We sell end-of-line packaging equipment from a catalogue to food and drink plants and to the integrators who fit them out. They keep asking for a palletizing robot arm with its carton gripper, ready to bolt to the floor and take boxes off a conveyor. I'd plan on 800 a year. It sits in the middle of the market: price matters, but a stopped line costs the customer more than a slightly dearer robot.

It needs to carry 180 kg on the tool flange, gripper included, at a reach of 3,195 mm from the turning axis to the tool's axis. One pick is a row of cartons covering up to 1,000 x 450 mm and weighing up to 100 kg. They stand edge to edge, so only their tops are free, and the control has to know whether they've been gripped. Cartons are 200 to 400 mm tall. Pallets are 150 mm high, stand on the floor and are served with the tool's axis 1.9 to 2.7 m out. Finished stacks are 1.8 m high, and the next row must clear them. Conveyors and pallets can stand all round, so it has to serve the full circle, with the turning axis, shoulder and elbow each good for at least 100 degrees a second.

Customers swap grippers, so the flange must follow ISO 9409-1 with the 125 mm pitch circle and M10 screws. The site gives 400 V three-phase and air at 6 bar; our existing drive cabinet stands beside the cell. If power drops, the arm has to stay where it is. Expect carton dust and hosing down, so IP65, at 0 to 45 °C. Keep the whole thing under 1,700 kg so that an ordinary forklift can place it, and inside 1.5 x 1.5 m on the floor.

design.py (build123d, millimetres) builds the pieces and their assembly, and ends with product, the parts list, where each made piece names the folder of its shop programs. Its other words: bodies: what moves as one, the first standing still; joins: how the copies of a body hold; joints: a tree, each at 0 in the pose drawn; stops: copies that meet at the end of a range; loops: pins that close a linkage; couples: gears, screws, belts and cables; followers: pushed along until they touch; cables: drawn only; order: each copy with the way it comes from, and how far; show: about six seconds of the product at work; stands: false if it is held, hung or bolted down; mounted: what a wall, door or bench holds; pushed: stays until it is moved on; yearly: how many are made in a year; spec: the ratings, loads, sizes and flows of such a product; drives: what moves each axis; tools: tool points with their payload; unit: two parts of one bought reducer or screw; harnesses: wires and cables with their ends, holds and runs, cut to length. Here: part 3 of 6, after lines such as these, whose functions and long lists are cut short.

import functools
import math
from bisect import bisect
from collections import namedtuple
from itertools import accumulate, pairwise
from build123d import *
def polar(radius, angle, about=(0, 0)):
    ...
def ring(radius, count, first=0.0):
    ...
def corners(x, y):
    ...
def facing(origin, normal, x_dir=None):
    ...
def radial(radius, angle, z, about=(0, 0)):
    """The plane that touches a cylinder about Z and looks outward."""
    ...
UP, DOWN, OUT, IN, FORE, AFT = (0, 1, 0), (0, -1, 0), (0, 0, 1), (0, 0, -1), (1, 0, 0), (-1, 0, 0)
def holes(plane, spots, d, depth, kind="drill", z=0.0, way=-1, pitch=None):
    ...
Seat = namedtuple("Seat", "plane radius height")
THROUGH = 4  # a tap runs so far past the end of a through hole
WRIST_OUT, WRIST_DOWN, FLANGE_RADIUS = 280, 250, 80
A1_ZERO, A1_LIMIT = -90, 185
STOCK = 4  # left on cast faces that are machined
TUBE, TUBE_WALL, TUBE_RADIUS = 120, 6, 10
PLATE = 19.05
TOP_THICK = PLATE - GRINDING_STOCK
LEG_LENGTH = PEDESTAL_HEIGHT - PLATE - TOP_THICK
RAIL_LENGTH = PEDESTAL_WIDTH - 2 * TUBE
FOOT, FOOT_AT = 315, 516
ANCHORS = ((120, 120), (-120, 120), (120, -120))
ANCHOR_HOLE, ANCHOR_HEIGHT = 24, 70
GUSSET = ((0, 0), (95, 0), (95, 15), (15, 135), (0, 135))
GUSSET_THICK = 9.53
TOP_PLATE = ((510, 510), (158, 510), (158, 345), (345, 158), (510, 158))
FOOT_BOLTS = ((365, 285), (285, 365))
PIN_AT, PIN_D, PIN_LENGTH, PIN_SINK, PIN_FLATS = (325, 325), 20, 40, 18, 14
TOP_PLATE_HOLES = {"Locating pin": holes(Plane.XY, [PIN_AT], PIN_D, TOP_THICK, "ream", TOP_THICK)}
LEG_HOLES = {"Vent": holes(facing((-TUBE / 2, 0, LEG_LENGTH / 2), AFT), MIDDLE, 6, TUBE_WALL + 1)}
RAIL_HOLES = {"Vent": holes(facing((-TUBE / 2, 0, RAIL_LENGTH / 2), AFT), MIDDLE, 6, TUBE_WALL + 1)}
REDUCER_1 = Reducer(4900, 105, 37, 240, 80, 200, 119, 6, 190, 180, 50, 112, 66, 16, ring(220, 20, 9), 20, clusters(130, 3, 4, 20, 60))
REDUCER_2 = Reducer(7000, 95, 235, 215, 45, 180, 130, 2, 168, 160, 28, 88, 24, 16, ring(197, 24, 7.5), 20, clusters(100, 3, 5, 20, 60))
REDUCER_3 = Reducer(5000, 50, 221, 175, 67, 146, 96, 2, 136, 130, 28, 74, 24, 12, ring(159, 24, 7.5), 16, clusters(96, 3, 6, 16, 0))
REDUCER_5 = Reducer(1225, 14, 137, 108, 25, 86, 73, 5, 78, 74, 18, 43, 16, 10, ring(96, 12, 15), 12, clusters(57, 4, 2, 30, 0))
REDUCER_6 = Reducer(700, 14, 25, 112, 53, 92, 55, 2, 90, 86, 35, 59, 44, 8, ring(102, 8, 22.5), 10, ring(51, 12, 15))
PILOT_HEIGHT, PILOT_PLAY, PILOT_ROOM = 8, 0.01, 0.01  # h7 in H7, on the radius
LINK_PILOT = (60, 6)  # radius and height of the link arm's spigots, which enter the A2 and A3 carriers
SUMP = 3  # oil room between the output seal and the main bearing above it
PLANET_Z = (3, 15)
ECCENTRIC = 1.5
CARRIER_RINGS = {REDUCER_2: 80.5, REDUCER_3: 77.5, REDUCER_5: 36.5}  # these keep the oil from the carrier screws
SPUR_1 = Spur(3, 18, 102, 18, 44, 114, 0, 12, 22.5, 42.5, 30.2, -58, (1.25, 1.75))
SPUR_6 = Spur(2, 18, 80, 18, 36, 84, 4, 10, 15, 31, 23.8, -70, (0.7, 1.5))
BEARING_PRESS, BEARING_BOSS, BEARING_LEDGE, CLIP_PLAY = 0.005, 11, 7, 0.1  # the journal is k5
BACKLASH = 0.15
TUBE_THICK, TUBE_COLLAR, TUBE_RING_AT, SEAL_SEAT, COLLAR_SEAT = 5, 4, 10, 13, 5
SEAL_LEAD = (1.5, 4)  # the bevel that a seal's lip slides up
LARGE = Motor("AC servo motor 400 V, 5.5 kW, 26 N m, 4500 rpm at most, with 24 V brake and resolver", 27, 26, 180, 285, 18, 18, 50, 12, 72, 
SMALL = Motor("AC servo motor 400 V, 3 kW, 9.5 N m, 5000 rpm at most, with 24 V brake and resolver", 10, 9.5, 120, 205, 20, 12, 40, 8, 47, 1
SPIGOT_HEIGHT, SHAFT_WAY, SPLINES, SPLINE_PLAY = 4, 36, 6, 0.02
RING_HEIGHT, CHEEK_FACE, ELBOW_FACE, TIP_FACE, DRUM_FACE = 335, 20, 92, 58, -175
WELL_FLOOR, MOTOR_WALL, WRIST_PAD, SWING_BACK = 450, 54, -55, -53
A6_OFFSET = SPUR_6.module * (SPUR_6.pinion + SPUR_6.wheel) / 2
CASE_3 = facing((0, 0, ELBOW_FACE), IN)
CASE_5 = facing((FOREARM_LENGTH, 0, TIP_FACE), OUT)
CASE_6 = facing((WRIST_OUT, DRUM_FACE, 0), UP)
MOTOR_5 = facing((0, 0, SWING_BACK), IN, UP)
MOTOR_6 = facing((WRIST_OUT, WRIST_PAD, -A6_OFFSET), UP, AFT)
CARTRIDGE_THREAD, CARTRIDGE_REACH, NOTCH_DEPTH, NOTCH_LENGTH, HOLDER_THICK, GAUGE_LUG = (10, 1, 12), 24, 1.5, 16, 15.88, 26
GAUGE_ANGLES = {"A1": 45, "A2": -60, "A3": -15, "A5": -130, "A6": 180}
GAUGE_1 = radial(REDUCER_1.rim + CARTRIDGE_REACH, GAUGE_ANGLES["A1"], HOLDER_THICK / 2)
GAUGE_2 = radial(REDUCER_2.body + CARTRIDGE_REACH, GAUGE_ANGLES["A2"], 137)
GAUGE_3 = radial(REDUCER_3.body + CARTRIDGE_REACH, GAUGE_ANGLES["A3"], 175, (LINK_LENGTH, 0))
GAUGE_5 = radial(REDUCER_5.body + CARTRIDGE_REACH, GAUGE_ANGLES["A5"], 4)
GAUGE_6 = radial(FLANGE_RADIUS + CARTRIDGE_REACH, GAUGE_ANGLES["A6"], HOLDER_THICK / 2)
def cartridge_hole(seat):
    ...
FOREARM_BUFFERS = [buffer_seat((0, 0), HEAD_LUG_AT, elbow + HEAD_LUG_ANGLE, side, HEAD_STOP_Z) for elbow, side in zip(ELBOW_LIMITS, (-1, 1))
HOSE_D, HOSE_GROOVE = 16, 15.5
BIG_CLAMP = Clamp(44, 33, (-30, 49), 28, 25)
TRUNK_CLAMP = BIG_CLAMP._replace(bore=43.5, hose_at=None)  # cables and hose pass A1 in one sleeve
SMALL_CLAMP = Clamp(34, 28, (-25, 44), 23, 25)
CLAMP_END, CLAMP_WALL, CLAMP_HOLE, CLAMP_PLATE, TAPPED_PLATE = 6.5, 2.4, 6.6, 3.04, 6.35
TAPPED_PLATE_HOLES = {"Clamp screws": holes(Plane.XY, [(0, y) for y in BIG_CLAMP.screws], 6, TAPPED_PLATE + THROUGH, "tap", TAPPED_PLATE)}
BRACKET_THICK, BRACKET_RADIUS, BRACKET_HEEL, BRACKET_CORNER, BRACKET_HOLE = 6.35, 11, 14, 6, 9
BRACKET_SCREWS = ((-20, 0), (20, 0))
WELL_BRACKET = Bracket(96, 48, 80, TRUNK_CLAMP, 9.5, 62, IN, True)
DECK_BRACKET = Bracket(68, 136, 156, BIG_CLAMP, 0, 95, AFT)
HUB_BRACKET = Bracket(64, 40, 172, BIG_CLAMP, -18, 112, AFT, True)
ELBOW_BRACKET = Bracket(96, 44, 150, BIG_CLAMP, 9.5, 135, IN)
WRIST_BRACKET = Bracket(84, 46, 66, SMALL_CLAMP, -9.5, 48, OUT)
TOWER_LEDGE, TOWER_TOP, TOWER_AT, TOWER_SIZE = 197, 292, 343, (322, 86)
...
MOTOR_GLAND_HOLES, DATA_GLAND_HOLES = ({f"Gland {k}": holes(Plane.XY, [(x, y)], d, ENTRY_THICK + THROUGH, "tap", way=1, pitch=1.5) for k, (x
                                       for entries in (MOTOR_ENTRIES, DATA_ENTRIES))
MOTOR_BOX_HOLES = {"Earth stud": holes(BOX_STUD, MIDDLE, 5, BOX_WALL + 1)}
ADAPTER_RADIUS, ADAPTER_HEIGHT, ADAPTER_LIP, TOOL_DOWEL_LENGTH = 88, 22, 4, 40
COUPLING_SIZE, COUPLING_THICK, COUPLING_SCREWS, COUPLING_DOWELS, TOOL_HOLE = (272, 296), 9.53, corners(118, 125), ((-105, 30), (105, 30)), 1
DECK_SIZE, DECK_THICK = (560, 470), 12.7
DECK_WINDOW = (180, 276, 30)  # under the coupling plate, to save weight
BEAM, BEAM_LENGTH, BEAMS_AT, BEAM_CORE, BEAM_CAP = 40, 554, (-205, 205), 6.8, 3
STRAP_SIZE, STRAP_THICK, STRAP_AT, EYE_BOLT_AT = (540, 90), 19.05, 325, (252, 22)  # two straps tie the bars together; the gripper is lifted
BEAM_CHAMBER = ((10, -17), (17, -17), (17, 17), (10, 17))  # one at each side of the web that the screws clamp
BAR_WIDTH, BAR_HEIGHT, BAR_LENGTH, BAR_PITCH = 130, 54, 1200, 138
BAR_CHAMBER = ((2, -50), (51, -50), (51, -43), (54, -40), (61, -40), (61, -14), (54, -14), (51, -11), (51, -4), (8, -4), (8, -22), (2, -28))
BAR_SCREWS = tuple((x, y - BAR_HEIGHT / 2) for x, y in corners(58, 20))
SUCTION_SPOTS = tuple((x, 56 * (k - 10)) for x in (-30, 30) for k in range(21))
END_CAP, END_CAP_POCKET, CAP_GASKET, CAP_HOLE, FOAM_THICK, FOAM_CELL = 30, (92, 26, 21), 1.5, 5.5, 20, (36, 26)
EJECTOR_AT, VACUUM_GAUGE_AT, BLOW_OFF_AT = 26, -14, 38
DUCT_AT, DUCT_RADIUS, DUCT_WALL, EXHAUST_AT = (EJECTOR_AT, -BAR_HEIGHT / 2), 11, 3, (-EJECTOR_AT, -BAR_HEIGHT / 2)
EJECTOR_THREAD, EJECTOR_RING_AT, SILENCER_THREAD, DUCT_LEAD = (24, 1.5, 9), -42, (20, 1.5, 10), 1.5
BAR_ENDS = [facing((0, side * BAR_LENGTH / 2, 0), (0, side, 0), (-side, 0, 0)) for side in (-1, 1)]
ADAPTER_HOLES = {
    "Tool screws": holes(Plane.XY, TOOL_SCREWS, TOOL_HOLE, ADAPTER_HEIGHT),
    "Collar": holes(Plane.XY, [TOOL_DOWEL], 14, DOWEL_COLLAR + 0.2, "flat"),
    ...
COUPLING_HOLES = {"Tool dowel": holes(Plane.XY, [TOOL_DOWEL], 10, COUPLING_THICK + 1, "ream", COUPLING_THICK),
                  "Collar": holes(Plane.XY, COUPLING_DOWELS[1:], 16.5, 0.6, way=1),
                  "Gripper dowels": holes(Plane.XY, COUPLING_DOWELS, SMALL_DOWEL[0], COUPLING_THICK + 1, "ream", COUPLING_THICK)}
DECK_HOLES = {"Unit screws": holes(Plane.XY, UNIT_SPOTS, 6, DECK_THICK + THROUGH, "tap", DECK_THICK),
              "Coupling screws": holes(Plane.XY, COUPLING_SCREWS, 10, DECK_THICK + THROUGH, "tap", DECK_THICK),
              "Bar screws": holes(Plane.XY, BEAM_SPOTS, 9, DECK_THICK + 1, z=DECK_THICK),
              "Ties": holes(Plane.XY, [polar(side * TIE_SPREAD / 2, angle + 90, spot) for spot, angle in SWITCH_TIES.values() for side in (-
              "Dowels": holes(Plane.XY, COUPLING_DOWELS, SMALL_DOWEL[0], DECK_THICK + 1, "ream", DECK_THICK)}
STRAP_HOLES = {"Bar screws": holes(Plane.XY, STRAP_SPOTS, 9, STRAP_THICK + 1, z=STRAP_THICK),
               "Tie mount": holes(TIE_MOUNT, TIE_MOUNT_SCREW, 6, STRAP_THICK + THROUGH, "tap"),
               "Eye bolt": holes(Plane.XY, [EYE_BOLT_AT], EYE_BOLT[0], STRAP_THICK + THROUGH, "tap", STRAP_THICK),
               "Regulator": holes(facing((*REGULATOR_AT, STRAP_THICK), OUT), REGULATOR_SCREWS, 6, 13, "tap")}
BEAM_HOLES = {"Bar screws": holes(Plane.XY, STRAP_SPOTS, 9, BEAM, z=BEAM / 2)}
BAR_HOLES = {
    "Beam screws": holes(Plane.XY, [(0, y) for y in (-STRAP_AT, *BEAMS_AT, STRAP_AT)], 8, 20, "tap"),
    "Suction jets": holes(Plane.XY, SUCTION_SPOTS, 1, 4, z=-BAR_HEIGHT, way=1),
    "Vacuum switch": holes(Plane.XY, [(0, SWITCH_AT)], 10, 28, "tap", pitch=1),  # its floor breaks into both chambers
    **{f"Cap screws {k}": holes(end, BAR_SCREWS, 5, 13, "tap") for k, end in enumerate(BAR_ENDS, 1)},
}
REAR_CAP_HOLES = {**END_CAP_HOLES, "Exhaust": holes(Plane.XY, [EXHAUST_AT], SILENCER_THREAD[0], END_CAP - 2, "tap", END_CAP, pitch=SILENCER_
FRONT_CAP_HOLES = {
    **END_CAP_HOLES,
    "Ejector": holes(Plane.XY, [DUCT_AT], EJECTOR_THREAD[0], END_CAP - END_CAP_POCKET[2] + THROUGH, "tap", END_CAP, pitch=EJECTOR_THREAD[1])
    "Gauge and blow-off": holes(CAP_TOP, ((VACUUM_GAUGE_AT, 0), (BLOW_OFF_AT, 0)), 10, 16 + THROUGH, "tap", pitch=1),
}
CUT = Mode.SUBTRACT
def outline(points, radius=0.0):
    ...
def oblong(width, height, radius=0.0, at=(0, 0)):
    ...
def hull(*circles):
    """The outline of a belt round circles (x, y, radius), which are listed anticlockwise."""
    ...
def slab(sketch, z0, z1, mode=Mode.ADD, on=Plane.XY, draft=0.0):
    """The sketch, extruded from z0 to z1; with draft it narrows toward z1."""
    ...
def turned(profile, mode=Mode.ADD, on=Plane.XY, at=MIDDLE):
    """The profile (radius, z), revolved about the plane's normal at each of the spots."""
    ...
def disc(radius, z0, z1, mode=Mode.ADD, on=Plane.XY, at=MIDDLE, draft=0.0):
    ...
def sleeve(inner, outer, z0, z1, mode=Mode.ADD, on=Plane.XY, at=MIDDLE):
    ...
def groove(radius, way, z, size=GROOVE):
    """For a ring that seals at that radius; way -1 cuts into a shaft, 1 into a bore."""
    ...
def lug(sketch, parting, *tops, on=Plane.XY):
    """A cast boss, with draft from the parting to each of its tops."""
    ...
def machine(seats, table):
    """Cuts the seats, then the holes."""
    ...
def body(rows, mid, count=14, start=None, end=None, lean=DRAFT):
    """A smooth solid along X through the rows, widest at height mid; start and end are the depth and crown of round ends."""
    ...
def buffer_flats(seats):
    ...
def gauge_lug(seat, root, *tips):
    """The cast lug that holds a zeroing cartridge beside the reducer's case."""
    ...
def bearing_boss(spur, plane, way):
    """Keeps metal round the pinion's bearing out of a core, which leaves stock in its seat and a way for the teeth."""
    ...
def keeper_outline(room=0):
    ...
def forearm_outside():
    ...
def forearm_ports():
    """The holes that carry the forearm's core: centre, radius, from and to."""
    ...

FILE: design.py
@functools.cache
def forearm_rooms():
    with BuildPart() as part:
        add(body(FOREARM_ROOM, FOREARM_PARTING, 36, end=(TIP_RADIUS - 16, 0.7)))
        turned([(0, -20), (ELBOW_RADIUS - 6, -20), (ELBOW_RADIUS - 6, 36), (ELBOW_POCKET + 15, 50), (ELBOW_POCKET + 20, 180), (0, 180)], CUT, CASE_3)
        disc(TIP_RADIUS + 2, 0, TIP_GEAR_ROOM - TIP_FACE - 8, CUT, CASE_5, draft=6)
        disc(22, 0, 150, CUT, CASE_5, TIP_PLUGS)
        for pad, spots in ((ELBOW_PAD, BRACKET_SCREWS), *((pad, [(0, y) for y in SMALL_CLAMP.screws]) for pad in FOREARM_CLAMPS)):
            disc(16, 0, -30, CUT, pad, spots, 10)
        for centre, radius, z0, z1 in forearm_ports():
            disc(radius, z0, z1, at=[centre], draft=1.5)
    return part.part


def make_forearm():
    with BuildPart() as part:
        add(forearm_outside())
        add(forearm_rooms(), mode=CUT)
        buffer_flats(FOREARM_BUFFERS)
        machine(FOREARM_SEATS, FOREARM_HOLES)
    return part.part


@functools.cache
def swing_outside():
    with BuildPart() as drum:
        slab(hull((0, 0, DRUM_RADIUS), (0, -SWING_PARTING, DRUM_BULGE)), -12, WRIST_PAD - DRUM_FACE + 12, on=CASE_6)
        roof = [(-180, DRUM_FACE - 2), (SWING_PARTING, DRUM_FACE - 6), (130, DRUM_FACE - 2), (130, DRUM_TOP), (SWING_PARTING + 10, DRUM_TOP + 4),
                (SWING_PARTING, WRIST_PAD + 6), (-180, WRIST_PAD + 2)]
        slab(outline(roof), -WRIST_OUT - 140, -WRIST_OUT + 140, Mode.INTERSECT, Plane.ZY)
        for side in (-1, 1):
            shoulder = outline([(WRIST_OUT + side * x, y) for x, y in ((80, DRUM_TOP + 5), (170, DRUM_TOP + 5), (170, -20), (62, -20))], 6)
            for z in (-190, 0):
                slab(shoulder, SWING_PARTING, z, CUT, draft=-1.5)
    with BuildPart() as part:
        add(drum.part)
        add(body(SWING_ROWS, SWING_PARTING, 10))
        turned([(0, SWING_RIM + STOCK), (SWING_HUB - 2, SWING_RIM + STOCK), (SWING_HUB, SWING_PARTING), (SWING_HUB - 2, -72), (SWING_HUB - 8, -78), (0, -78)])
        lug(hull((-22, -132, 14), (30, -100, 20), (-30, -80, 20)), SWING_PARTING, *SWING_EARS)
        lug(hull((126, 34, 13), (70, 62, 16), (90, -10, 20)), SWING_PARTING, *SWING_EARS)
        gauge_lug(GAUGE_5, SWING_PARTING, GAUGE_5.origin.Z + 13, SWING_PARTING - 10)
        lug(oblong(76, 46, 10, (WRIST_PAD_PLANE.origin.X, WRIST_PAD_PLANE.origin.Y)), SWING_PARTING, WRIST_PAD_PLANE.origin.Z)
        turned([(0, -60), (24, -60), (22, SWING_BACK - SWING_PARTING), (23, 2), (81, 2), (82, 30), (0, 30)], CUT, MOTOR_5)
    return part.part


@functools.cache
def swing_rooms():
    with BuildPart() as part:
        add(body(SWING_ROOM, SWING_PARTING))
        disc(SWING_HUB - 9, -100, 0, CUT)
        turned([(0, -45), (REDUCER_6.pilot - 3, -45), (REDUCER_6.pilot - 3, 54), (74, 64), (REDUCER_6.bore + 4, 64), (REDUCER_6.bore + 4, 150), (0, 150)], on=CASE_6)
        disc(DRUM_BULGE - 32, 26, 67, on=CASE_6, at=[(0, 54)])
        disc(14, -16, -26, CUT, AIR_UNION, draft=20)  # a boss keeps the air union's thread out of the oil
        bearing_boss(SPUR_6, MOTOR_6, SPUR_6.race - 6)
        disc(SPUR_6.race - 7, SPUR_6.z0 - 4, SPUR_6.z1, on=CASE_6, at=[(0, A6_OFFSET)])
    return part.part


def make_swing_frame():
    with BuildPart() as part:
        add(swing_outside())
        add(swing_rooms(), mode=CUT)
        machine(SWING_SEATS, SWING_HOLES)
    return part.part


# ---- Pedestal
def box_tube(length):
    slab(oblong(TUBE, TUBE, TUBE_RADIUS), 0, length)
    slab(oblong(TUBE - 2 * TUBE_WALL, TUBE - 2 * TUBE_WALL, TUBE_RADIUS - TUBE_WALL), 0, length, CUT)


def make_pedestal_leg():
    with BuildPart() as part:
        box_tube(LEG_LENGTH)
        machine({}, LEG_HOLES)
    return part.part


def make_pedestal_rail():
    with BuildPart() as part:
        box_tube(RAIL_LENGTH)
        machine({}, RAIL_HOLES)
    return part.part


def make_top_plate():
    with BuildPart() as part:
        slab(outline(TOP_PLATE, 8), 0, TOP_THICK)
        disc(13, 0, TOP_THICK, CUT, at=FOOT_BOLTS)
        machine({}, TOP_PLATE_HOLES)
    return part.part


def make_foot_plate():
    with BuildPart() as part:
        slab(oblong(FOOT, FOOT, 6), 0, PLATE)
        disc(ANCHOR_HOLE / 2, 0, PLATE, CUT, at=ANCHORS)
    return part.part


def make_gusset():
    with BuildPart() as part:
        slab(outline(GUSSET), 0, GUSSET_THICK)
    return part.part


def pin_profile(radius, z0, z1, lead=1.0):
    return [(0, z0), (radius - lead, z0), (radius, z0 + lead), (radius, z1 - lead), (radius - lead, z1), (0, z1)]


LOCATING_PIN = [(0, 0), (9, 0), (PIN_D / 2 + 0.02, 2), (PIN_D / 2 + 0.02, 17), (PIN_D / 2 - 0.03, 17.5), (PIN_D / 2 - 0.03, PIN_LENGTH - 6), (8, PIN_LENGTH), (0, PIN_LENGTH)]


def make_round_pin():
    with BuildPart() as part:
        turned(LOCATING_PIN)
    return part.part


def make_flat_pin():
    with BuildPart() as part:
        turned(LOCATING_PIN)
        for side in (-1, 1):
            slab(oblong(10, 30, at=(side * (PIN_FLATS / 2 + 5), 0)), PIN_SINK, PIN_LENGTH, CUT)
    return part.part


# ---- A1 stop: a lug on the turning ring pushes a block along its track until the block's buffer meets the track's end
def stop_outlines():
    block = oblong(*STOP_BLOCK, 4)
    with BuildSketch() as whole:
        add(block)
        add(oblong(STOP_NOSE, STOP_NOSE_REACH, 4, (0, -STOP_NOSE_REACH / 2)))
        fillet([v for v in whole.vertices() if abs(abs(v.X) - STOP_NOSE / 2) + abs(v.Y + STOP_BLOCK[1] / 2) < 0.01], 8.5)
    return block, whole.sketch


def make_trailing_stop():
    block, whole = stop_outlines()
    with BuildPart() as part:
        slab(block, 0, STOP_SILL - STOP_FLOOR + 1)
        slab(whole, STOP_SILL - STOP_FLOOR + 1, TOWER_TOP - STOP_FLOOR - 0.5)
        machine({}, STOP_HOLES)
    return part.part


def make_cable_tray():
    with BuildPart() as part:
        slab(outline([(sx * x, sy * y) for sx, sy in corners(1, 1) for x, y in TRAY[::sx * sy]], 20), 0, TRAY_THICK)
        disc(3.3, 0, TRAY_THICK, CUT, at=TRAY_SCREWS)
    return part.part


def make_stop_cover():
    with BuildPart() as part:
        slab(oblong(*COVER_SIZE, 10, (0, COVER_AT)), 0, COVER_THICK)
        disc(4.5, 0, COVER_THICK, CUT, at=COVER_SCREWS)
    return part.part


LUG_SCREWS = REDUCER_1.case_spots[-2:] + REDUCER_1.case_spots[:2]
LUG_HOLES = {"Screws": holes(Plane.XY, LUG_SCREWS, 17.5, LUG_THICK, way=1)}


def scallop(unit):
    """Length, width and corner radius of the pockets in a case's rim, between its screws."""
    width = math.tau * unit.rim / len(unit.case_spots) - 2.6 * unit.case_screw
    return unit.rim / 6, width, width / 4


def lug_outlines():
    """The plate, and the nose with its key, which enters a scallop of the case and takes the blow off the screws."""
    length, width, corner = scallop(REDUCER_1)
    key_from = REDUCER_1.rim - length / 2 + 1
    with BuildSketch() as plate:
        add(hull((LUG_NOSE_AT, 0, LUG_NOSE + 1), (*LUG_SCREWS[-1], 22), (*LUG_SCREWS[0], 22)))
        Circle(REDUCER_1.body + 2, mode=CUT)
        fillet([v for v in plate.vertices() if abs(math.hypot(v.X, v.Y) - REDUCER_1.body - 2) < 0.01 < abs(v.Y)], 8)
    with BuildSketch() as nose:
        add(oblong(LUG_NOSE_AT - key_from, width - 0.1, corner, ((LUG_NOSE_AT + key_from) / 2, 0)))
        with Locations((LUG_NOSE_AT, 0)):
            Circle(LUG_NOSE)
        fillet([v for v in nose.vertices() if abs(math.hypot(v.X - LUG_NOSE_AT, v.Y) - LUG_NOSE) < 0.01 < abs(v.Y)], 30)
    return plate.sketch, nose.sketch


def make_stop_lug():
    plate, nose = lug_outlines()
    with BuildPart() as part:
        slab(plate, 0, LUG_THICK)
        slab(nose, LUG_THICK, LUG_NOSE_HEIGHT)
        machine({}, LUG_HOLES)
    return part.part


# ---- Holders of the zeroing cartridges: on the stop tower, and under the A6 case
A1_HOLDER_HOLES = {"Screws": holes(Plane.XY, A1_HOLDER_SCREWS, 8.4, HOLDER_THICK, z=HOLDER_THICK), "Cartridge": cartridge_hole(GAUGE_1)}
A6_HOLDER_HOLES = {"Screws": holes(Plane.XY, A6_HOLDER_SCREWS, 6.4, HOLDER_THICK, z=HOLDER_THICK), "Cartridge": cartridge_hole(GAUGE_6)}


def make_a1_gauge_holder():
    head = [tuple(GAUGE_1.from_local_coords((0, y, z)))[:2] for y, z in A1_HOLDER_HEAD]
    with BuildPart() as part:
        slab(outline([*head, (head[-1][0], A1_HOLDER_END), (head[0][0], A1_HOLDER_END)], 5), 0, HOLDER_THICK)
        machine({}, A1_HOLDER_HOLES)
    return part.part


def make_a6_gauge_holder():
    with BuildPart() as part:
        slab(oblong(*A6_HOLDER, 5, (GAUGE_6.origin.X + A6_HOLDER[0] / 2, 0)), 0, HOLDER_THICK)
        machine({}, A6_HOLDER_HOLES)
    return part.part


# ---- Drive pieces
def gear_outline(module, teeth):
    """Involute teeth, 20 degrees, with a tooth on +x."""
    pitch = module * teeth / 2
    base, root, tip = pitch * math.cos(math.radians(20)), pitch - 1.25 * module, pitch + module

    def half_angle(radius):
        turn = math.acos(min(base / radius, 1))
        return math.degrees((math.pi * module / 2 - BACKLASH) / (2 * pitch) + math.tan(math.radians(20)) - math.radians(20) - math.tan(turn) + turn)

    low = max(base, root)
    flank = [low + (tip - low) * share for share in (0, 0.15, 0.35, 0.65, 1)]
    edges = []
    for k in range(teeth):
        middle = 360 * k / teeth
        rising, falling = ([polar(radius, middle + side * half_angle(radius)) for radius in flank] for side in (-1, 1))
        for side, points in ((-1, rising), (1, falling)):
            if base > root:
                edges += [Edge.make_line(polar(root, middle + side * half_angle(low)), points[0]), Edge.make_three_point_arc(*points[:3]), Edge.make_three_point_arc(*points[2:])]
            else:
                edges.append(Edge.make_three_point_arc(*points[::2]))
        edges += [Edge.make_line(rising[-1], falling[-1]), Edge.make_line(polar(root, middle + half_angle(low)), polar(root, middle + 360 / teeth - half_angle(low)))]
    return Face(Wire(edges))


SLEEVE_TOP, SLEEVE_WALL = -SPIGOT_HEIGHT - 2, 3.5


def pinion_profile(motor, spur, drop):
    """drop: from the motor's flange to the reducer's joint face. Below the spline the bore is wider, for the broach to run out."""
    tip, journal, relief = spur.module * (spur.pinion / 2 + 1), spur.journal + BEARING_PRESS, motor.shaft + 1
    low, step = spur.z0 - drop - 1, -motor.shaft_length - 2
    return [(relief, low), (tip - 1, low), (tip, low + 1), (tip, spur.bearing_at), (journal, spur.bearing_at), (journal, SLEEVE_TOP - 1), (journal - 1, SLEEVE_TOP),
            (motor.root + 1, SLEEVE_TOP), (motor.root, SLEEVE_TOP - 1), (motor.root, step), (relief, step)]


def clip_groove(spur):
    """DIN 471: radius, from and to."""
    top = spur.bearing_at + spur.width
    return spur.journal - spur.clip[0], top, top + spur.clip[1] + CLIP_PLAY


def spline_outline(motor, tip, play=0.0):
    half = (motor.spline - play) / 2
    flanks = ((motor.root - 1, -half), (tip, -half), (tip, half), (motor.root - 1, half))
    return [polar(y, angle + 90, polar(x, angle)) for angle in range(0, 360, 360 // SPLINES) for x, y in flanks]


def pinion(motor, spur, drop):
    floor, *sides = clip_groove(spur)
    with BuildPart() as part:
        turned(pinion_profile(motor, spur, drop))
        slab(Face(Wire.make_circle(60), [gear_outline(spur.module, spur.pinion).outer_wire()]), spur.z0 - drop - 2, spur.bearing_at, CUT)
        slab(outline(spline_outline(motor, motor.shaft + 0.2)), spur.bearing_at, 0, CUT)
        sleeve(floor, spur.journal + 1, *sides, CUT)
    return part.part


def bearing_sleeve(spur):
    """Under the motor's spigot, it keeps the bearing's outer ring on its shoulder."""
    with BuildPart() as part:
        turned(pin_profile(spur.race - 0.1, spur.bearing_at + spur.width, -SPIGOT_HEIGHT - 0.1, 0.5))
        disc(spur.race - SLEEVE_WALL, spur.bearing_at, 0, CUT)
    return part.part


def make_a1_bearing_sleeve():
    return bearing_sleeve(SPUR_1)


def make_a6_bearing_sleeve():
    return bearing_sleeve(SPUR_6)


A1_DROP, A6_DROP = WELL_FLOOR - RING_HEIGHT, WRIST_PAD - DRUM_FACE


def make_a1_pinion():
    return pinion(LARGE, SPUR_1, A1_DROP)


def make_a6_pinion():
    return pinion(SMALL, SPUR_6, A6_DROP)


def tube_profile(unit, spur):
    """The collar is trapped under the carrier, where an O-ring seals the tube and keeps it from turning; the top end runs in a lip seal."""
    inner, outer, top = unit.bore - TUBE_THICK, unit.bore - 2 * FIT, spur.tube_top + unit.length - spur.tube_sink
    return [(inner + 1, 0), (unit.bore + TUBE_COLLAR, 0), (unit.bore + TUBE_COLLAR, TUBE_COLLAR), (outer, TUBE_COLLAR), (outer, top - SEAL_LEAD[1]), (outer - SEAL_LEAD[0], top),
            (inner + 1, top), (inner, top - 1), (inner, 1)]


def cable_tube(unit, spur):
    with BuildPart() as part:
        turned(tube_profile(unit, spur))
        groove(unit.bore, -1, TUBE_RING_AT)
    return part.part


def make_a1_cable_tube():
    return cable_tube(REDUCER_1, SPUR_1)


def make_a6_cable_tube():
    top, (radius, depth) = max(z for _, z in tube_profile(REDUCER_6, SPUR_6)), SLIP_RING_SEAT
    with BuildPart() as part:
        add(cable_tube(REDUCER_6, SPUR_6))
        turned([(0, top - depth), (radius, top - depth), (radius, top - 0.5), (radius + 0.5, top), (0, top)], CUT)
    return part.part


FLANGE_TOP, FLANGE_PILOT, FLANGE_RELIEF = FLANGE_THICK + SPUR_6.tube_sink, 9, FLANGE_RADIUS - 0.3
TOOL_FLANGE = [(FLANGE_RECESS[0] + 0.5, 0), *pin_profile(FLANGE_RADIUS - FIT, 0, FLANGE_THICK)[1:3], (FLANGE_RADIUS - FIT, FLANGE_PILOT), (FLANGE_RELIEF, FLANGE_PILOT + 0.5),
               *pin_profile(FLANGE_RELIEF, 0, FLANGE_THICK)[3:5], (FLANGE_SPIGOT, FLANGE_THICK), (FLANGE_SPIGOT, FLANGE_TOP - 0.5), (FLANGE_SPIGOT - 0.5, FLANGE_TOP),
               (FLANGE_BORE + 1, FLANGE_TOP), (FLANGE_BORE, FLANGE_TOP - 1), (FLANGE_BORE, FLANGE_RECESS[1] + 1), (FLANGE_BORE + 1, FLANGE_RECESS[1]), FLANGE_RECESS, (FLANGE_RECESS[0], 0.5)]


def notch(plane, length):
    """The V that a zeroing cartridge's pin drops into; it runs along the plane's x."""
    slab(outline([(0, -NOTCH_DEPTH), (NOTCH_DEPTH + 1, 1), (-NOTCH_DEPTH - 1, 1)]), -length / 2, length / 2, CUT, Plane(plane.origin, x_dir=plane.y_dir, z_dir=plane.x_dir))


def make_tool_flange():
    with BuildPart() as part:
        turned(TOOL_FLANGE)
        notch(radial(FLANGE_RADIUS, GAUGE_ANGLES["A6"], FLANGE_THICK / 2), FLANGE_THICK + 2)
        machine({}, FLANGE_HOLES)
    return part.part


# ---- Counterbalance
def eye_outline(radius, nose, half_width):
    with BuildSketch() as sketch:
        Circle(radius)
        add(oblong(abs(nose), 2 * half_width, 3, (nose / 2, 0)))
        fillet([v for v in sketch.vertices() if abs(math.hypot(v.X, v.Y) - radius) < 0.01 and abs(abs(v.Y) - half_width) < 0.01], 14)
    return sketch.sketch


EYE_SEATS = {"Barrel socket": Seat(EYE_NOSE_PLANE.offset(BARREL_FROM - EYE_NOSE), BARREL_RADIUS + 0.1, EYE_NOSE - BARREL_FROM)}


def make_tail_eye():
    with BuildPart() as part:
        slab(eye_outline(EYE_RADIUS, EYE_NOSE, EYE_NECK), -EYE_THICK / 2, EYE_THICK / 2)
        disc(EYE_BEARING[1] - PRESS, -EYE_THICK / 2, EYE_THICK / 2, CUT)
        machine(EYE_SEATS, EYE_HOLES)
    return part.part


def make_barrel():
    with BuildPart() as part:
        sleeve(BARREL_BORE, BARREL_RADIUS, 0, BARREL_TO - BARREL_FROM)
        machine({}, BARREL_HOLES)
    return part.part


def manifold_outline():
    with BuildSketch() as sketch:
        Circle(MANIFOLD_RADIUS)
        RectangleRounded(2 * MANIFOLD_ARM, 2 * MANIFOLD_REACH, 8)
        fillet([v for v in sketch.vertices() if abs(abs(v.X) - MANIFOLD_ARM) < 0.01 and abs(v.Y) < MANIFOLD_RADIUS], 12)
    return sketch.sketch

def make_manifold():
    with BuildPart() as part:
        slab(manifold_outline(), 0, MANIFOLD_THICK)
        cone = (GLAND_BORE - BARREL_BORE) / math.tan(math.radians(BORE_LEAD))
        turned([(0, 0), (BARREL_BORE, 0), (BARREL_BORE, GLAND_BORE_FROM - cone), (GLAND_BORE, GLAND_BORE_FROM), (GLAND_BORE, MANIFOLD_THICK - cone),
                (2 * GLAND_BORE - BARREL_BORE, MANIFOLD_THICK), (0, MANIFOLD_THICK)], CUT)
        machine({"Barrel socket": BARREL_SOCKET}, MANIFOLD_HOLES)
    return part.part


ROD_WAY = ROD_RADIUS + PISTON_PLAY
GLAND = [(ROD_WAY + 0.6, -GLAND_SPIGOT), (GLAND_BORE - 1, -GLAND_SPIGOT), (GLAND_BORE - FIT, 2 - GLAND_SPIGOT), (GLAND_BORE - FIT, 0), (GLAND_RADIUS, 0),
         (GLAND_RADIUS, GLAND_FLANGE - 1), (GLAND_RADIUS - 1, GLAND_FLANGE), (24, GLAND_FLANGE), (24, GLAND_NOSE - 1), (23, GLAND_NOSE), (ROD_WAY + 0.6, GLAND_NOSE),
         (ROD_WAY, GLAND_NOSE - 0.6), (ROD_WAY, 0.6 - GLAND_SPIGOT)]
GLAND_RING_AT, ROD_GUIDE_AT, ROD_SEAL_AT, WIPER_AT = -8, -8, 7, 27
GLAND_GROOVES = {"guide strip": (ROD_GUIDE_AT, GUIDE_GROOVE), "rod seal": (ROD_SEAL_AT, CUP_GROOVE), "wiper": (WIPER_AT, WIPER_GROOVE)}


def make_gland():
    with BuildPart() as part:
        turned(GLAND)
        groove(GLAND_BORE, -1, GLAND_RING_AT)
        for z, size in GLAND_GROOVES.values():
            groove(ROD_RADIUS, 1, z, size)
        machine({}, GLAND_HOLES)
    return part.part


PISTON = pin_profile(BARREL_BORE - PISTON_PLAY, 0, PISTON_LENGTH)


def make_piston():
    with BuildPart() as part:
        turned(PISTON)
        groove(BARREL_BORE, -1, PISTON_LENGTH / 2, CUP_GROOVE)
        for z in PISTON_GUIDES_AT:
            groove(BARREL_BORE, -1, z, GUIDE_GROOVE)
        machine({}, PISTON_HOLES)
    return part.part


THREAD_RELIEF = (1.8, 5)


def make_piston_rod():
    radius, (step, bevel) = ROD_RADIUS - 2 * FIT, SEAL_LEAD
    with BuildPart() as part:
        turned([(0, 0), (radius - step, 0), (radius, bevel), (radius, ROD_LENGTH - bevel), (radius - step, ROD_LENGTH), (0, ROD_LENGTH)])
        for (d, _, length), end in zip(ROD_THREADS, (facing((0, 0, 0), IN), facing((0, 0, ROD_LENGTH), OUT))):
            turned([(0, 0), (d / 2, 0), (d / 2, length - THREAD_RELIEF[0]), (d / 2 - THREAD_RELIEF[0], length), (0, length)], on=end)
            sleeve(d / 2 - THREAD_RELIEF[0], d / 2, 0, THREAD_RELIEF[1], CUT, end)
    return part.part


def make_rod_eye():
    with BuildPart() as part:
        slab(eye_outline(ROD_EYE_RADIUS, -ROD_EYE_NOSE, ROD_EYE_NECK), -ROD_EYE_THICK / 2, ROD_EYE_THICK / 2)
        disc(ROD_BEARING[1] - PRESS, -ROD_EYE_THICK / 2, ROD_EYE_THICK / 2, CUT)
        machine({}, ROD_EYE_HOLES)
    return part.part


TAIL_PIN_WELL, TAIL_PIN_BORES = 64, (20, 13.5)


def make_tail_pin():
    with BuildPart() as part:
        turned(pin_profile(TAIL_PIN_D / 2 - FIT, 0, TAIL_PIN_LENGTH))
        disc(TAIL_PIN_BORES[0] / 2, TAIL_PIN_LENGTH - TAIL_PIN_WELL, TAIL_PIN_LENGTH, CUT)
        disc(TAIL_PIN_BORES[1] / 2, 0, TAIL_PIN_LENGTH, CUT)
        machine({}, TAIL_PIN_HOLES)
    return part.part


def make_rod_pin():
    with BuildPart() as part:
        turned(pin_profile(ROD_PIN_D / 2 - FIT, -ROD_PIN_LENGTH, 0))
        machine({}, ROD_PIN_HOLES)
    return part.part


SPACER_LENGTH, SPACER_BORE, SPACER_NOSE, SPACER_RIM = (TAIL_PIN_LENGTH - TAIL_PIN_DEPTH - EYE_BEARING[2]) / 2, TAIL_PIN_D / 2 + 0.1, 30, EYE_BEARING[1] - 0.4
TAIL_SPACER = [(SPACER_BORE + 1, 0), (SPACER_NOSE, 0), (SPACER_NOSE, 2), (SPACER_RIM - 0.5, 2), (SPACER_RIM, 2.5), (SPACER_RIM, SPACER_LENGTH),
               (SPACER_BORE + 1, SPACER_LENGTH), (SPACER_BORE, SPACER_LENGTH - 1), (SPACER_BORE, 1)]


def make_tail_spacer():
    """Its nose bears on the inner ring, and its rim shields the bearing's seal."""
    with BuildPart() as part:
        turned(TAIL_SPACER)
    return part.part


def make_tail_cap():
    with BuildPart() as part:
        disc(CAP_RADIUS, 0, CAP_THICK)
        disc(3.3, 0, CAP_THICK, CUT, at=CAP_SCREWS)
    return part.part


def make_pin_keeper():
    with BuildPart() as part:
        slab(keeper_outline(), 0, KEEPER_THICK)
        for spot, d in ((EAR, 13.5), (KEEPER_SCREW, 11)):
            disc(d / 2, 0, KEEPER_THICK, CUT, at=[spot])
    return part.part


# ---- Harness clamps and brackets
def saddles(clamp, more=0):
    for d, y in [(clamp.bore, 0)] + [(HOSE_GROOVE, clamp.hose_at)] * bool(clamp.hose_at):
        disc(d / 2 + more, -clamp.length, clamp.length, CUT, Plane.YZ, [(y, 0)])


def clamp_plan(clamp, inset):
    return oblong(clamp.length - 2 * inset, clamp.screws[1] - clamp.screws[0] + 2 * (CLAMP_END - inset), 0 if inset else 3.5, (0, sum(clamp.screws) / 2))


def boss_foot(radius, size):
    """The round where a boss meets the floor that it hangs from."""
    with BuildPart() as part:
        disc(radius + 2 * size, 0.05, 1)
        disc(radius, -2 * size, 0.05)
        fillet(part.edges().filter_by(GeomType.CIRCLE).group_by(Axis.Z)[1].sort_by(SortBy.RADIUS)[0], size)
    return part.part


def clamp_pockets(clamp):
    """Cored from the back to an even wall, with a boss round each screw and a rib along the middle."""
    screws = [(0, y) for y in clamp.screws]
    with BuildPart() as part:
        slab(clamp_plan(clamp, CLAMP_WALL), -clamp.half, -CLAMP_WALL, draft=1)
        saddles(clamp, CLAMP_WALL)
        fillet(part.edges().filter_by_position(Axis.Z, 0.1 - clamp.half, 0), CLAMP_WALL / 2)
        disc(CLAMP_HOLE / 2 + CLAMP_WALL, -clamp.half, 0, CUT, at=screws, draft=-0.6)
        if not clamp.hose_at:
            add(Pos(*screws[1], -CLAMP_WALL) * boss_foot(CLAMP_HOLE / 2 + CLAMP_WALL + 0.2, CLAMP_WALL / 2), mode=CUT)
        slab(oblong(1.4, clamp.screws[1] - clamp.screws[0], at=(0, sum(clamp.screws) / 2)), -clamp.half, 0, CUT, draft=-0.6)
        disc(CLAMP_HOLE / 2 + 0.3, -clamp.half, 0, at=screws, draft=0.6)
    return part.part


def clamp_half(clamp):
    pockets = clamp_pockets(clamp)
    with BuildPart() as part:
        slab(clamp_plan(clamp, 0), -clamp.half, 0, draft=1)
        saddles(clamp)
        add(pockets, mode=CUT)
    return part.part


def make_trunk_clamp():
    return clamp_half(TRUNK_CLAMP)


def make_big_clamp():
    return clamp_half(BIG_CLAMP)


def make_small_clamp():
    return clamp_half(SMALL_CLAMP)


def clamp_plate(clamp):
    with BuildPart() as part:
        slab(clamp_plan(clamp, 0), 0, CLAMP_PLATE)
        disc(CLAMP_HOLE / 2, 0, CLAMP_PLATE, CUT, at=[(0, y) for y in clamp.screws])
    return part.part


def make_big_clamp_plate():
    return clamp_plate(BIG_CLAMP)


def make_small_clamp_plate():
    return clamp_plate(SMALL_CLAMP)


def make_tapped_clamp_plate():
    with BuildPart() as part:
        slab(clamp_plan(BIG_CLAMP, 0), 0, TAPPED_PLATE)
        machine({}, TAPPED_PLATE_HOLES)
    return part.part


def clamp_seat(angle):
    return facing((angle.across if angle.x_dir in (IN, OUT) else 0, angle.foot, angle.height), UP, angle.x_dir)


def bracket_holes(angle):
    size = (CLAMP_HOLE, BRACKET_THICK + 1) if angle.turned else (6, BRACKET_THICK + THROUGH, "tap")
    return {"Clamp screws": holes(clamp_seat(angle), [(0, y) for y in angle.clamp.screws], *size)}


def bracket(angle):
    inner = angle.foot - BRACKET_THICK
    with BuildPart() as part:
        with BuildSketch(Plane.YZ) as side:
            add(outline([(-BRACKET_HEEL, 0), (angle.foot, 0), (angle.foot, angle.leg), (inner, angle.leg), (inner, BRACKET_THICK), (-BRACKET_HEEL, BRACKET_THICK)]))
            fillet(side.vertices().sort_by_distance((angle.foot, 0, 0))[0], BRACKET_RADIUS + BRACKET_THICK)
            fillet(side.vertices().sort_by_distance((inner, BRACKET_THICK, 0))[0], BRACKET_RADIUS)
        extrude(amount=angle.width / 2, both=True)
        fillet(part.edges().filter_by(Axis.Z).group_by(Axis.Y)[0] + part.edges().filter_by(Axis.Y).group_by(Axis.Z)[-1], BRACKET_CORNER)
        disc(BRACKET_HOLE / 2, 0, BRACKET_THICK, CUT, at=BRACKET_SCREWS)
        machine({}, bracket_holes(angle))
    return part.part


def make_well_bracket():
    return bracket(WELL_BRACKET)


def make_deck_bracket():
    return bracket(DECK_BRACKET)


def make_hub_bracket():
    return bracket(HUB_BRACKET)


def make_elbow_bracket():
    return bracket(ELBOW_BRACKET)


def make_wrist_bracket():
    return bracket(WRIST_BRACKET)


# ---- Junction boxes
def box_inside():
    x, y = (size / 2 - BOX_WALL for size in BOX_SIZE)
    quarter = [(x, y - 12), (x - 8, y - 12), (x - 12, y - 8), (x - 12, y)]
    return [(sx * u, sy * v) for sx, sy in corners(1, 1) for u, v in quarter[::sx * sy]]


def box_slice(thickness, hollow, hole=BOX_HOLE):
    slab(oblong(*BOX_SIZE, BOX_CORNER), 0, thickness)
    disc(hole / 2, 0, thickness, CUT, at=BOX_SCREWS)
    if hollow:
        slab(outline(box_inside()), 0, thickness, CUT)


def make_motor_box():
    with BuildPart() as part:
        box_slice(BOX_DEPTH, True, BOX_PORT)
        machine({}, MOTOR_BOX_HOLES)
    return part.part


def make_data_box():
    with BuildPart() as part:
        box_slice(BOX_DEPTH, True, BOX_PORT)
    return part.part


def gland_plate(table):
    with BuildPart() as part:
        box_slice(ENTRY_THICK, False)
        disc(4.5, 0, ENTRY_THICK, CUT, at=[BOX_EARTH_AT])
        machine({}, table)
    return part.part


def make_motor_gland_plate():
    return gland_plate(MOTOR_GLAND_HOLES)


def make_data_gland_plate():
    return gland_plate(DATA_GLAND_HOLES)


def make_lid_gasket():
    with BuildPart() as part:
        box_slice(GASKET_THICK, True)
    return part.part


def make_motor_lid():
    with BuildPart() as part:
        box_slice(LID_THICK, False)
        slab(oblong(*MOTOR_INLET_CUT, 3, MOTOR_INLET_AT), 0, LID_THICK, CUT)
        disc(AIR_INLET / 2 + 0.25, 0, LID_THICK, CUT, at=LID_PORTS[1:])
        machine({}, MOTOR_LID_HOLES)
    return part.part


MOTOR_LID_HOLES = {"Connector screws": holes(facing((*MOTOR_INLET_AT, LID_THICK), OUT), MOTOR_INLET_SCREWS, 4, LID_THICK + THROUGH, "tap"),
                   "Earth stud": holes(Plane.XY, LID_PORTS[:1], 5, LID_THICK + 1, z=LID_THICK)}
DATA_LID_HOLES = {"Standoffs": holes(facing((*BOARD_AT, LID_THICK), OUT), BOARD_SCREWS, 4.2, LID_THICK + 1)}


def make_data_lid():
    with BuildPart() as part:
        box_slice(LID_THICK, False)
        for d, spot in zip((DATA_INLET, SIGNAL_INLET), LID_PORTS):
            disc(d / 2 + 0.25, 0, LID_THICK, CUT, at=[spot])
        machine({}, DATA_LID_HOLES)
    return part.part


def make_resolver_board():
    with BuildPart() as part:
        slab(oblong(*BOARD_SIZE), 0, BOARD_THICK)
        disc(1.6, 0, BOARD_THICK, CUT, at=BOARD_SCREWS)
    return part.part


# ---- Gripper
ADAPTER = [(FLANGE_BORE + 1, -ADAPTER_HEIGHT), *pin_profile(ADAPTER_RADIUS, -ADAPTER_HEIGHT, ADAPTER_LIP)[1:-1], (FLANGE_RADIUS + 1, ADAPTER_LIP), (FLANGE_RADIUS, ADAPTER_LIP - 1),
           (FLANGE_RADIUS, 0), (FLANGE_BORE + 1, 0), (FLANGE_BORE, -1), (FLANGE_BORE, 1 - ADAPTER_HEIGHT)]


def make_gripper_adapter():
    with BuildPart() as part:
        turned(ADAPTER)
        machine({}, ADAPTER_HOLES)
    return part.part


def make_coupling_plate():
    with BuildPart() as part:
        slab(oblong(*COUPLING_SIZE, 15), 0, COUPLING_THICK)
        disc(TOOL_HOLE / 2, 0, COUPLING_THICK, CUT, at=[*TOOL_SCREWS, *COUPLING_SCREWS])
        machine({}, COUPLING_HOLES)
    return part.part


def make_gripper_plate():
    with BuildPart() as part:
        slab(oblong(*DECK_SIZE, 15), 0, DECK_THICK)
        slab(oblong(*DECK_WINDOW), 0, DECK_THICK, CUT)
        machine({}, DECK_HOLES)
    return part.part


def make_gripper_beam():
    with BuildPart() as part:
        with BuildSketch(Plane.YZ):
            add(oblong(BEAM, BEAM, 1.5))
            Circle(BEAM_CORE / 2, mode=CUT)
            for side in (-1, 1):
                add(outline([(side * y, z) for y, z in BEAM_CHAMBER]), mode=CUT)
        extrude(amount=BEAM_LENGTH / 2, both=True)
        machine({}, BEAM_HOLES)
    return part.part


def make_gripper_strap():
    with BuildPart() as part:
        slab(oblong(*STRAP_SIZE, 6), 0, STRAP_THICK)
        machine({}, STRAP_HOLES)
    return part.part


def bar_outline():
    return oblong(BAR_WIDTH, BAR_HEIGHT, 3, (0, -BAR_HEIGHT / 2))


def bar_section():
    with BuildSketch() as sketch:
        add(bar_outline())
        for side in (-1, 1):
            add(outline([(side * x, z) for x, z in BAR_CHAMBER]), mode=CUT)
        add(oblong(DUCT_WALL, BAR_HEIGHT / 2, at=(EJECTOR_AT, -BAR_HEIGHT / 4)))
        with Locations(DUCT_AT):
            Circle(DUCT_RADIUS + DUCT_WALL)
            Circle(DUCT_RADIUS, mode=CUT)
    return sketch.sketch


def make_vacuum_bar():
    with BuildPart() as part:
        slab(bar_section(), -BAR_LENGTH, 0, on=BAR_ENDS[0])
        disc(DUCT_RADIUS + DUCT_LEAD, 0, -2 * DUCT_LEAD, CUT, BAR_ENDS[0], [DUCT_AT], 45)
        machine({}, BAR_HOLES)
    return part.part


def cap_pocket():
    """Joins the bar's two chambers"""
    return oblong(*END_CAP_POCKET[:2], 8.5, (0, -BAR_HEIGHT / 2))


def make_front_cap():
    with BuildPart() as part:
        slab(bar_outline(), 0, END_CAP)
        slab(cap_pocket(), 0, END_CAP_POCKET[2], CUT)
        machine({}, FRONT_CAP_HOLES)
    return part.part


def make_rear_cap():
    with BuildPart() as part:
        slab(bar_outline(), 0, END_CAP)
        machine({}, REAR_CAP_HOLES)
    return part.part


def make_cap_gasket():
    with BuildPart() as part:
        slab(bar_outline(), 0, CAP_GASKET)
        slab(cap_pocket(), 0, CAP_GASKET, CUT)
        disc(CAP_HOLE / 2, 0, CAP_GASKET, CUT, at=BAR_SCREWS)
    return part.part


def make_rear_gasket():
    """Shuts both chambers, and seals the duct off from them."""
    with BuildPart() as part:
        slab(bar_outline(), 0, CAP_GASKET)
        disc(DUCT_RADIUS - 1, 0, CAP_GASKET, CUT, at=[EXHAUST_AT])
        disc(CAP_HOLE / 2, 0, CAP_GASKET, CUT, at=BAR_SCREWS)
    return part.part


def make_foam_mat():
    with BuildPart() as part:
        with BuildSketch():
            RectangleRounded(BAR_WIDTH - 4, BAR_LENGTH + 2 * END_CAP, 5)
            with Locations(*SUCTION_SPOTS):
                SlotOverall(*FOAM_CELL, mode=CUT)
        extrude(amount=FOAM_THICK)
    return part.part


# ---- Bought reducers, part by part; the cycloid and planet teeth are left plain
def reducer_levels(unit):
    """Section of the main bearings, and z of the seal's top, the output flange's top and the hold flange's underside."""
    width = round(0.14 * unit.length)
    seal = round(2 + unit.proud - 0.93 * unit.length)
    return round(0.11 * unit.race), seal, seal + SUMP + width, -width


def post_radius(unit):
    return min(0.3 * unit.crank, unit.crank - unit.bore - 9, unit.race - reducer_levels(unit)[0] - unit.crank - 7)


def oil_ports(unit):
    """Seat, size and pitch of each plug in the case. The upright reducers drain just above their output seals"""
    sump = reducer_levels(unit)[1] + SUMP / 2
    if unit in DRAINS:
        radius, angle, d, pitch = DRAINS[unit]
        return [(radial(radius - 1, angle, sump), d, pitch)]
    return [(radial(unit.rim - 1, angle, -min(unit.flange / 2, 20)), 16, 1.5) for angle in RIM_PORTS.get(unit, ())]


DRAINS = {REDUCER_1: (REDUCER_1.body, 108, 16, 1.5), REDUCER_6: (REDUCER_6.rim, 135, 10, 1)}
RIM_PORTS = {REDUCER_2: (-90, 105), REDUCER_3: (-75, 120)}
NOTCHES = {REDUCER_1: radial(REDUCER_1.rim, GAUGE_ANGLES["A1"] - A1_ZERO, TOWER_TOP + GAUGE_1.origin.Z - RING_HEIGHT),
           REDUCER_2: radial(REDUCER_2.body, -GAUGE_ANGLES["A2"] - 90, CHEEK_FACE - GAUGE_2.origin.Z),
           REDUCER_3: radial(REDUCER_3.body, -GAUGE_ANGLES["A3"] - 90, ELBOW_FACE - GAUGE_3.origin.Z),
           REDUCER_5: radial(REDUCER_5.body, GAUGE_ANGLES["A5"], GAUGE_5.origin.Z - TIP_FACE)}
CARRIER_DOWELS = {REDUCER_1: (BASE_DOWEL, DOWEL_D, 22), REDUCER_2: (HUB_DOWEL, DOWEL_D, 22), REDUCER_3: (HEAD_DOWEL, DOWEL_D, 22), REDUCER_5: (WRIST_DOWEL, DOWEL_D, 15),
                  REDUCER_6: (FLANGE_DOWEL, SMALL_DOWEL[0], 11)}
HEAD_SINK = {REDUCER_1: 0, REDUCER_2: 16, REDUCER_3: 12, REDUCER_5: 0, REDUCER_6: 13}
HOLDER_TAP = 12


def reducer_case(unit):
    thick, _, low, high = reducer_levels(unit)
    pilot, pins, foot = unit.pilot - PILOT_PLAY, unit.race - thick / 2, unit.proud - unit.length
    neck = [(unit.body, -unit.flange), (unit.body, foot)] if foot < -unit.flange else []
    with BuildPart() as part:
        turned([(unit.race, PILOT_HEIGHT), (pilot - 1, PILOT_HEIGHT), (pilot, PILOT_HEIGHT - 1), (pilot, 0), (unit.rim - 1, 0), (unit.rim, -1), (unit.rim, 2 - unit.flange), (unit.rim - 2, -unit.flange),
                *neck, (unit.race, foot), (unit.race, low), (pins, low), (pins, high), (unit.race, high)])
        sleeve(unit.pilot + 1, unit.pilot + 1 + GROOVE[1], -GROOVE[0], 0, CUT)
        disc(0.55 * unit.case_screw, -unit.flange, 0, CUT, at=unit.case_spots)
        if HEAD_SINK[unit]:
            disc(0.75 * unit.case_screw + 1, -unit.flange, HEAD_SINK[unit] - unit.flange, CUT, at=unit.case_spots)
        if unit in (REDUCER_1, REDUCER_2, REDUCER_3):
            with BuildSketch(Plane.XY.offset(-unit.flange)):
                with PolarLocations(unit.rim, len(unit.case_spots)):
                    RectangleRounded(*scallop(unit))
            extrude(amount=scallop(unit)[1] if unit is REDUCER_1 else 4, mode=CUT)
        for port, d, _ in oil_ports(unit):
            turned([(0, -14), (d / 2, -14), (d / 2, 0), (d / 2 + 3, 0), (d / 2 + 3, 3), (0, 3)], CUT, port)
            disc(2.5, (unit.race if unit in DRAINS else pins) - math.hypot(port.origin.X, port.origin.Y) - 2, 0, CUT, port)
        if unit in NOTCHES:
            notch(NOTCHES[unit], NOTCH_LENGTH)
        else:
            disc(3, foot, foot + HOLDER_TAP, CUT, at=A6_HOLDER_SCREWS)
    return part.part


def reducer_carrier(unit, spur=None):
    thick, _, low, high = reducer_levels(unit)
    with BuildPart() as part:
        sleeve(unit.bore, unit.race - thick, -unit.length, low)
        sleeve(unit.bore, unit.race - thick, high, 0)
        disc(post_radius(unit), low, high, at=ring(unit.crank, 3, 60))
        disc(0.14 * unit.crank, high, 0, CUT, at=ring(unit.crank, 3))
        disc(0.14 * unit.crank, low - 3, low, CUT, at=ring(unit.crank, 3))
        disc(unit.carrier_screw / 2, -unit.length, low - 1, CUT, at=unit.carrier_spots)
        spot, d, depth = CARRIER_DOWELS[unit]
        disc(d / 2, -unit.length, depth - unit.length, CUT, at=[spot])
        disc(d / 2 + DOWEL_RIM + 0.5, -unit.length, DOWEL_COLLAR + 0.2 - unit.length, CUT, at=[spot])
        if unit in (REDUCER_2, REDUCER_3):
            disc(LINK_PILOT[0] + PILOT_ROOM, -unit.length, LINK_PILOT[1] + 1 - unit.length, CUT)
            disc(LINK_PILOT[0] + 1, -unit.length, 2 - unit.length, CUT, draft=45)
        if unit in CARRIER_RINGS:
            sleeve(CARRIER_RINGS[unit] - GROOVE[1] / 2, CARRIER_RINGS[unit] + GROOVE[1] / 2, -unit.length, GROOVE[0] - unit.length, CUT)
        if spur:
            sleeve(unit.bore, unit.bore + 3 - FIT, 0, spur.z1 + 3)
            sleeve(unit.bore, unit.bore + 6, 0, PLANET_Z[0] - 0.1)
            sleeve(unit.bore, unit.bore + 6, spur.z1 + 0.1, spur.z1 + 3)
            disc(unit.bore + COLLAR_SEAT, -unit.length, spur.tube_sink + TUBE_COLLAR - unit.length, CUT)
    return part.part


def plain_ring(inner, outer, width):
    with BuildPart() as part:
        sleeve(inner, outer, 0, width)
    return part.part


def main_bearing(unit):
    thick, _, _, high = reducer_levels(unit)
    with BuildPart() as part:
        sleeve(unit.race - thick + 2 * FIT, unit.race, 0, -high)
        for z in (0, -high - 1.5):
            sleeve(unit.race - 0.7 * thick, unit.race - 0.3 * thick, z, z + 1.5, CUT)
    return part.part


def lip_seal(inner, outer, width):
    with BuildPart() as part:
        turned([(inner + 2, 0), (outer, 0), (outer, width), (outer - 1.5, width), (outer - 1.5, 1.5), (inner + 3, 1.5), (inner + 2, width - 2), (inner, width - 2), (inner, width - 3)])
    return part.part


def output_seal(unit):
    thick, seal, _, _ = reducer_levels(unit)
    return lip_seal(unit.race - thick - 0.3, unit.race, seal + unit.length - 2)


def cycloid_disc(unit):
    thick, _, low, high = reducer_levels(unit)
    height = (high - low) / 2 - 1
    with BuildPart() as part:
        sleeve(unit.bore + 2 * ECCENTRIC, unit.race - thick / 2 - ECCENTRIC - 0.3, 0, height)
        disc(0.2 * unit.crank, 0, height, CUT, at=ring(unit.crank, 3))
        disc(post_radius(unit) + 2 * ECCENTRIC, 0, height, CUT, at=ring(unit.crank, 3, 60))
    return part.part


def disc_places(unit):
    _, _, low, high = reducer_levels(unit)
    return [Pos(ECCENTRIC, 0, low), Pos(-ECCENTRIC, 0, (low + high) / 2 + 1)]


def crank(unit):
    _, _, low, high = reducer_levels(unit)
    with BuildPart() as part:
        disc(0.14 * unit.crank, low - 3, PLANET_Z[0])
        disc(0.2 * unit.crank, low, (low + high) / 2, at=[(ECCENTRIC, 0)])
        disc(0.2 * unit.crank, (low + high) / 2, high, at=[(-ECCENTRIC, 0)])
        disc(unit.crank - unit.sun - 0.5, *PLANET_Z)
    return part.part


def centre_gear(unit, spur):
    with BuildPart() as part:
        slab(gear_outline(spur.module, spur.wheel), spur.z0, spur.z1)
        disc(unit.sun, PLANET_Z[0], spur.z0)
        disc(unit.bore + 3, 0, spur.z1, CUT)
    return part.part


def input_gear(motor, unit, reach, sink):
    """It bottoms on the end of the motor's spline, where a screw through its middle holds it."""
    with BuildPart() as part:
        turned(pin_profile(unit.sun, -reach, SLEEVE_TOP))
        disc(motor.root, -motor.shaft_length, 0, CUT)
        slab(outline(spline_outline(motor, motor.shaft + 0.2)), -motor.shaft_length, 0, CUT)
        disc(0.55 * motor.end_screw[0], -reach, 0, CUT)
        disc(0.9 * motor.end_screw[0], -reach, sink - reach, CUT)
    return part.part


def bearing_ring(inner, outer, width, which):
    """A sealed bearing as its inner (0) and outer (1) ring, which meet on the pitch circle of the balls or rollers"""
    middle, low, high = (inner + outer) / 2, 0.5, width - 0.5
    seat, lip, track = ((inner, (inner + middle) / 2, middle - FIT), (outer, (outer + middle) / 2, middle))[which]
    with BuildPart() as part:
        turned([(seat, 0), (lip, 0), (lip, low), (track, low), (track, high), (lip, high), (lip, width), (seat, width)])
        chamfer([edge for edge in part.edges().filter_by(GeomType.CIRCLE) if abs(edge.radius - seat) < 0.01], 0.8)
    return part.part


def circlip(spur):
    floor, z, _ = clip_groove(spur)
    with BuildPart() as part:
        sleeve(floor, spur.journal + 2.5, z, z + spur.clip[1])
        slab(oblong(20, 4, at=(spur.journal, 0)), z, z + spur.clip[1], CUT)
    return part.part


# ---- Bought servo motors, part by part
def motor_levels(motor):
    """The housing's bore, and z of the stator's two ends, the rear shield, the brake's disc and the resolver."""
    return motor.width / 2 - 9, *(round(share * motor.length) for share in (0.17, 0.56, 0.66, 0.74, 0.92))


def octagon(half, corner):
    return outline([(sx * x, sy * y) for sx, sy in corners(1, 1) for x, y in ((half, half - corner), (half - corner, half))[::sx * sy]], 4)
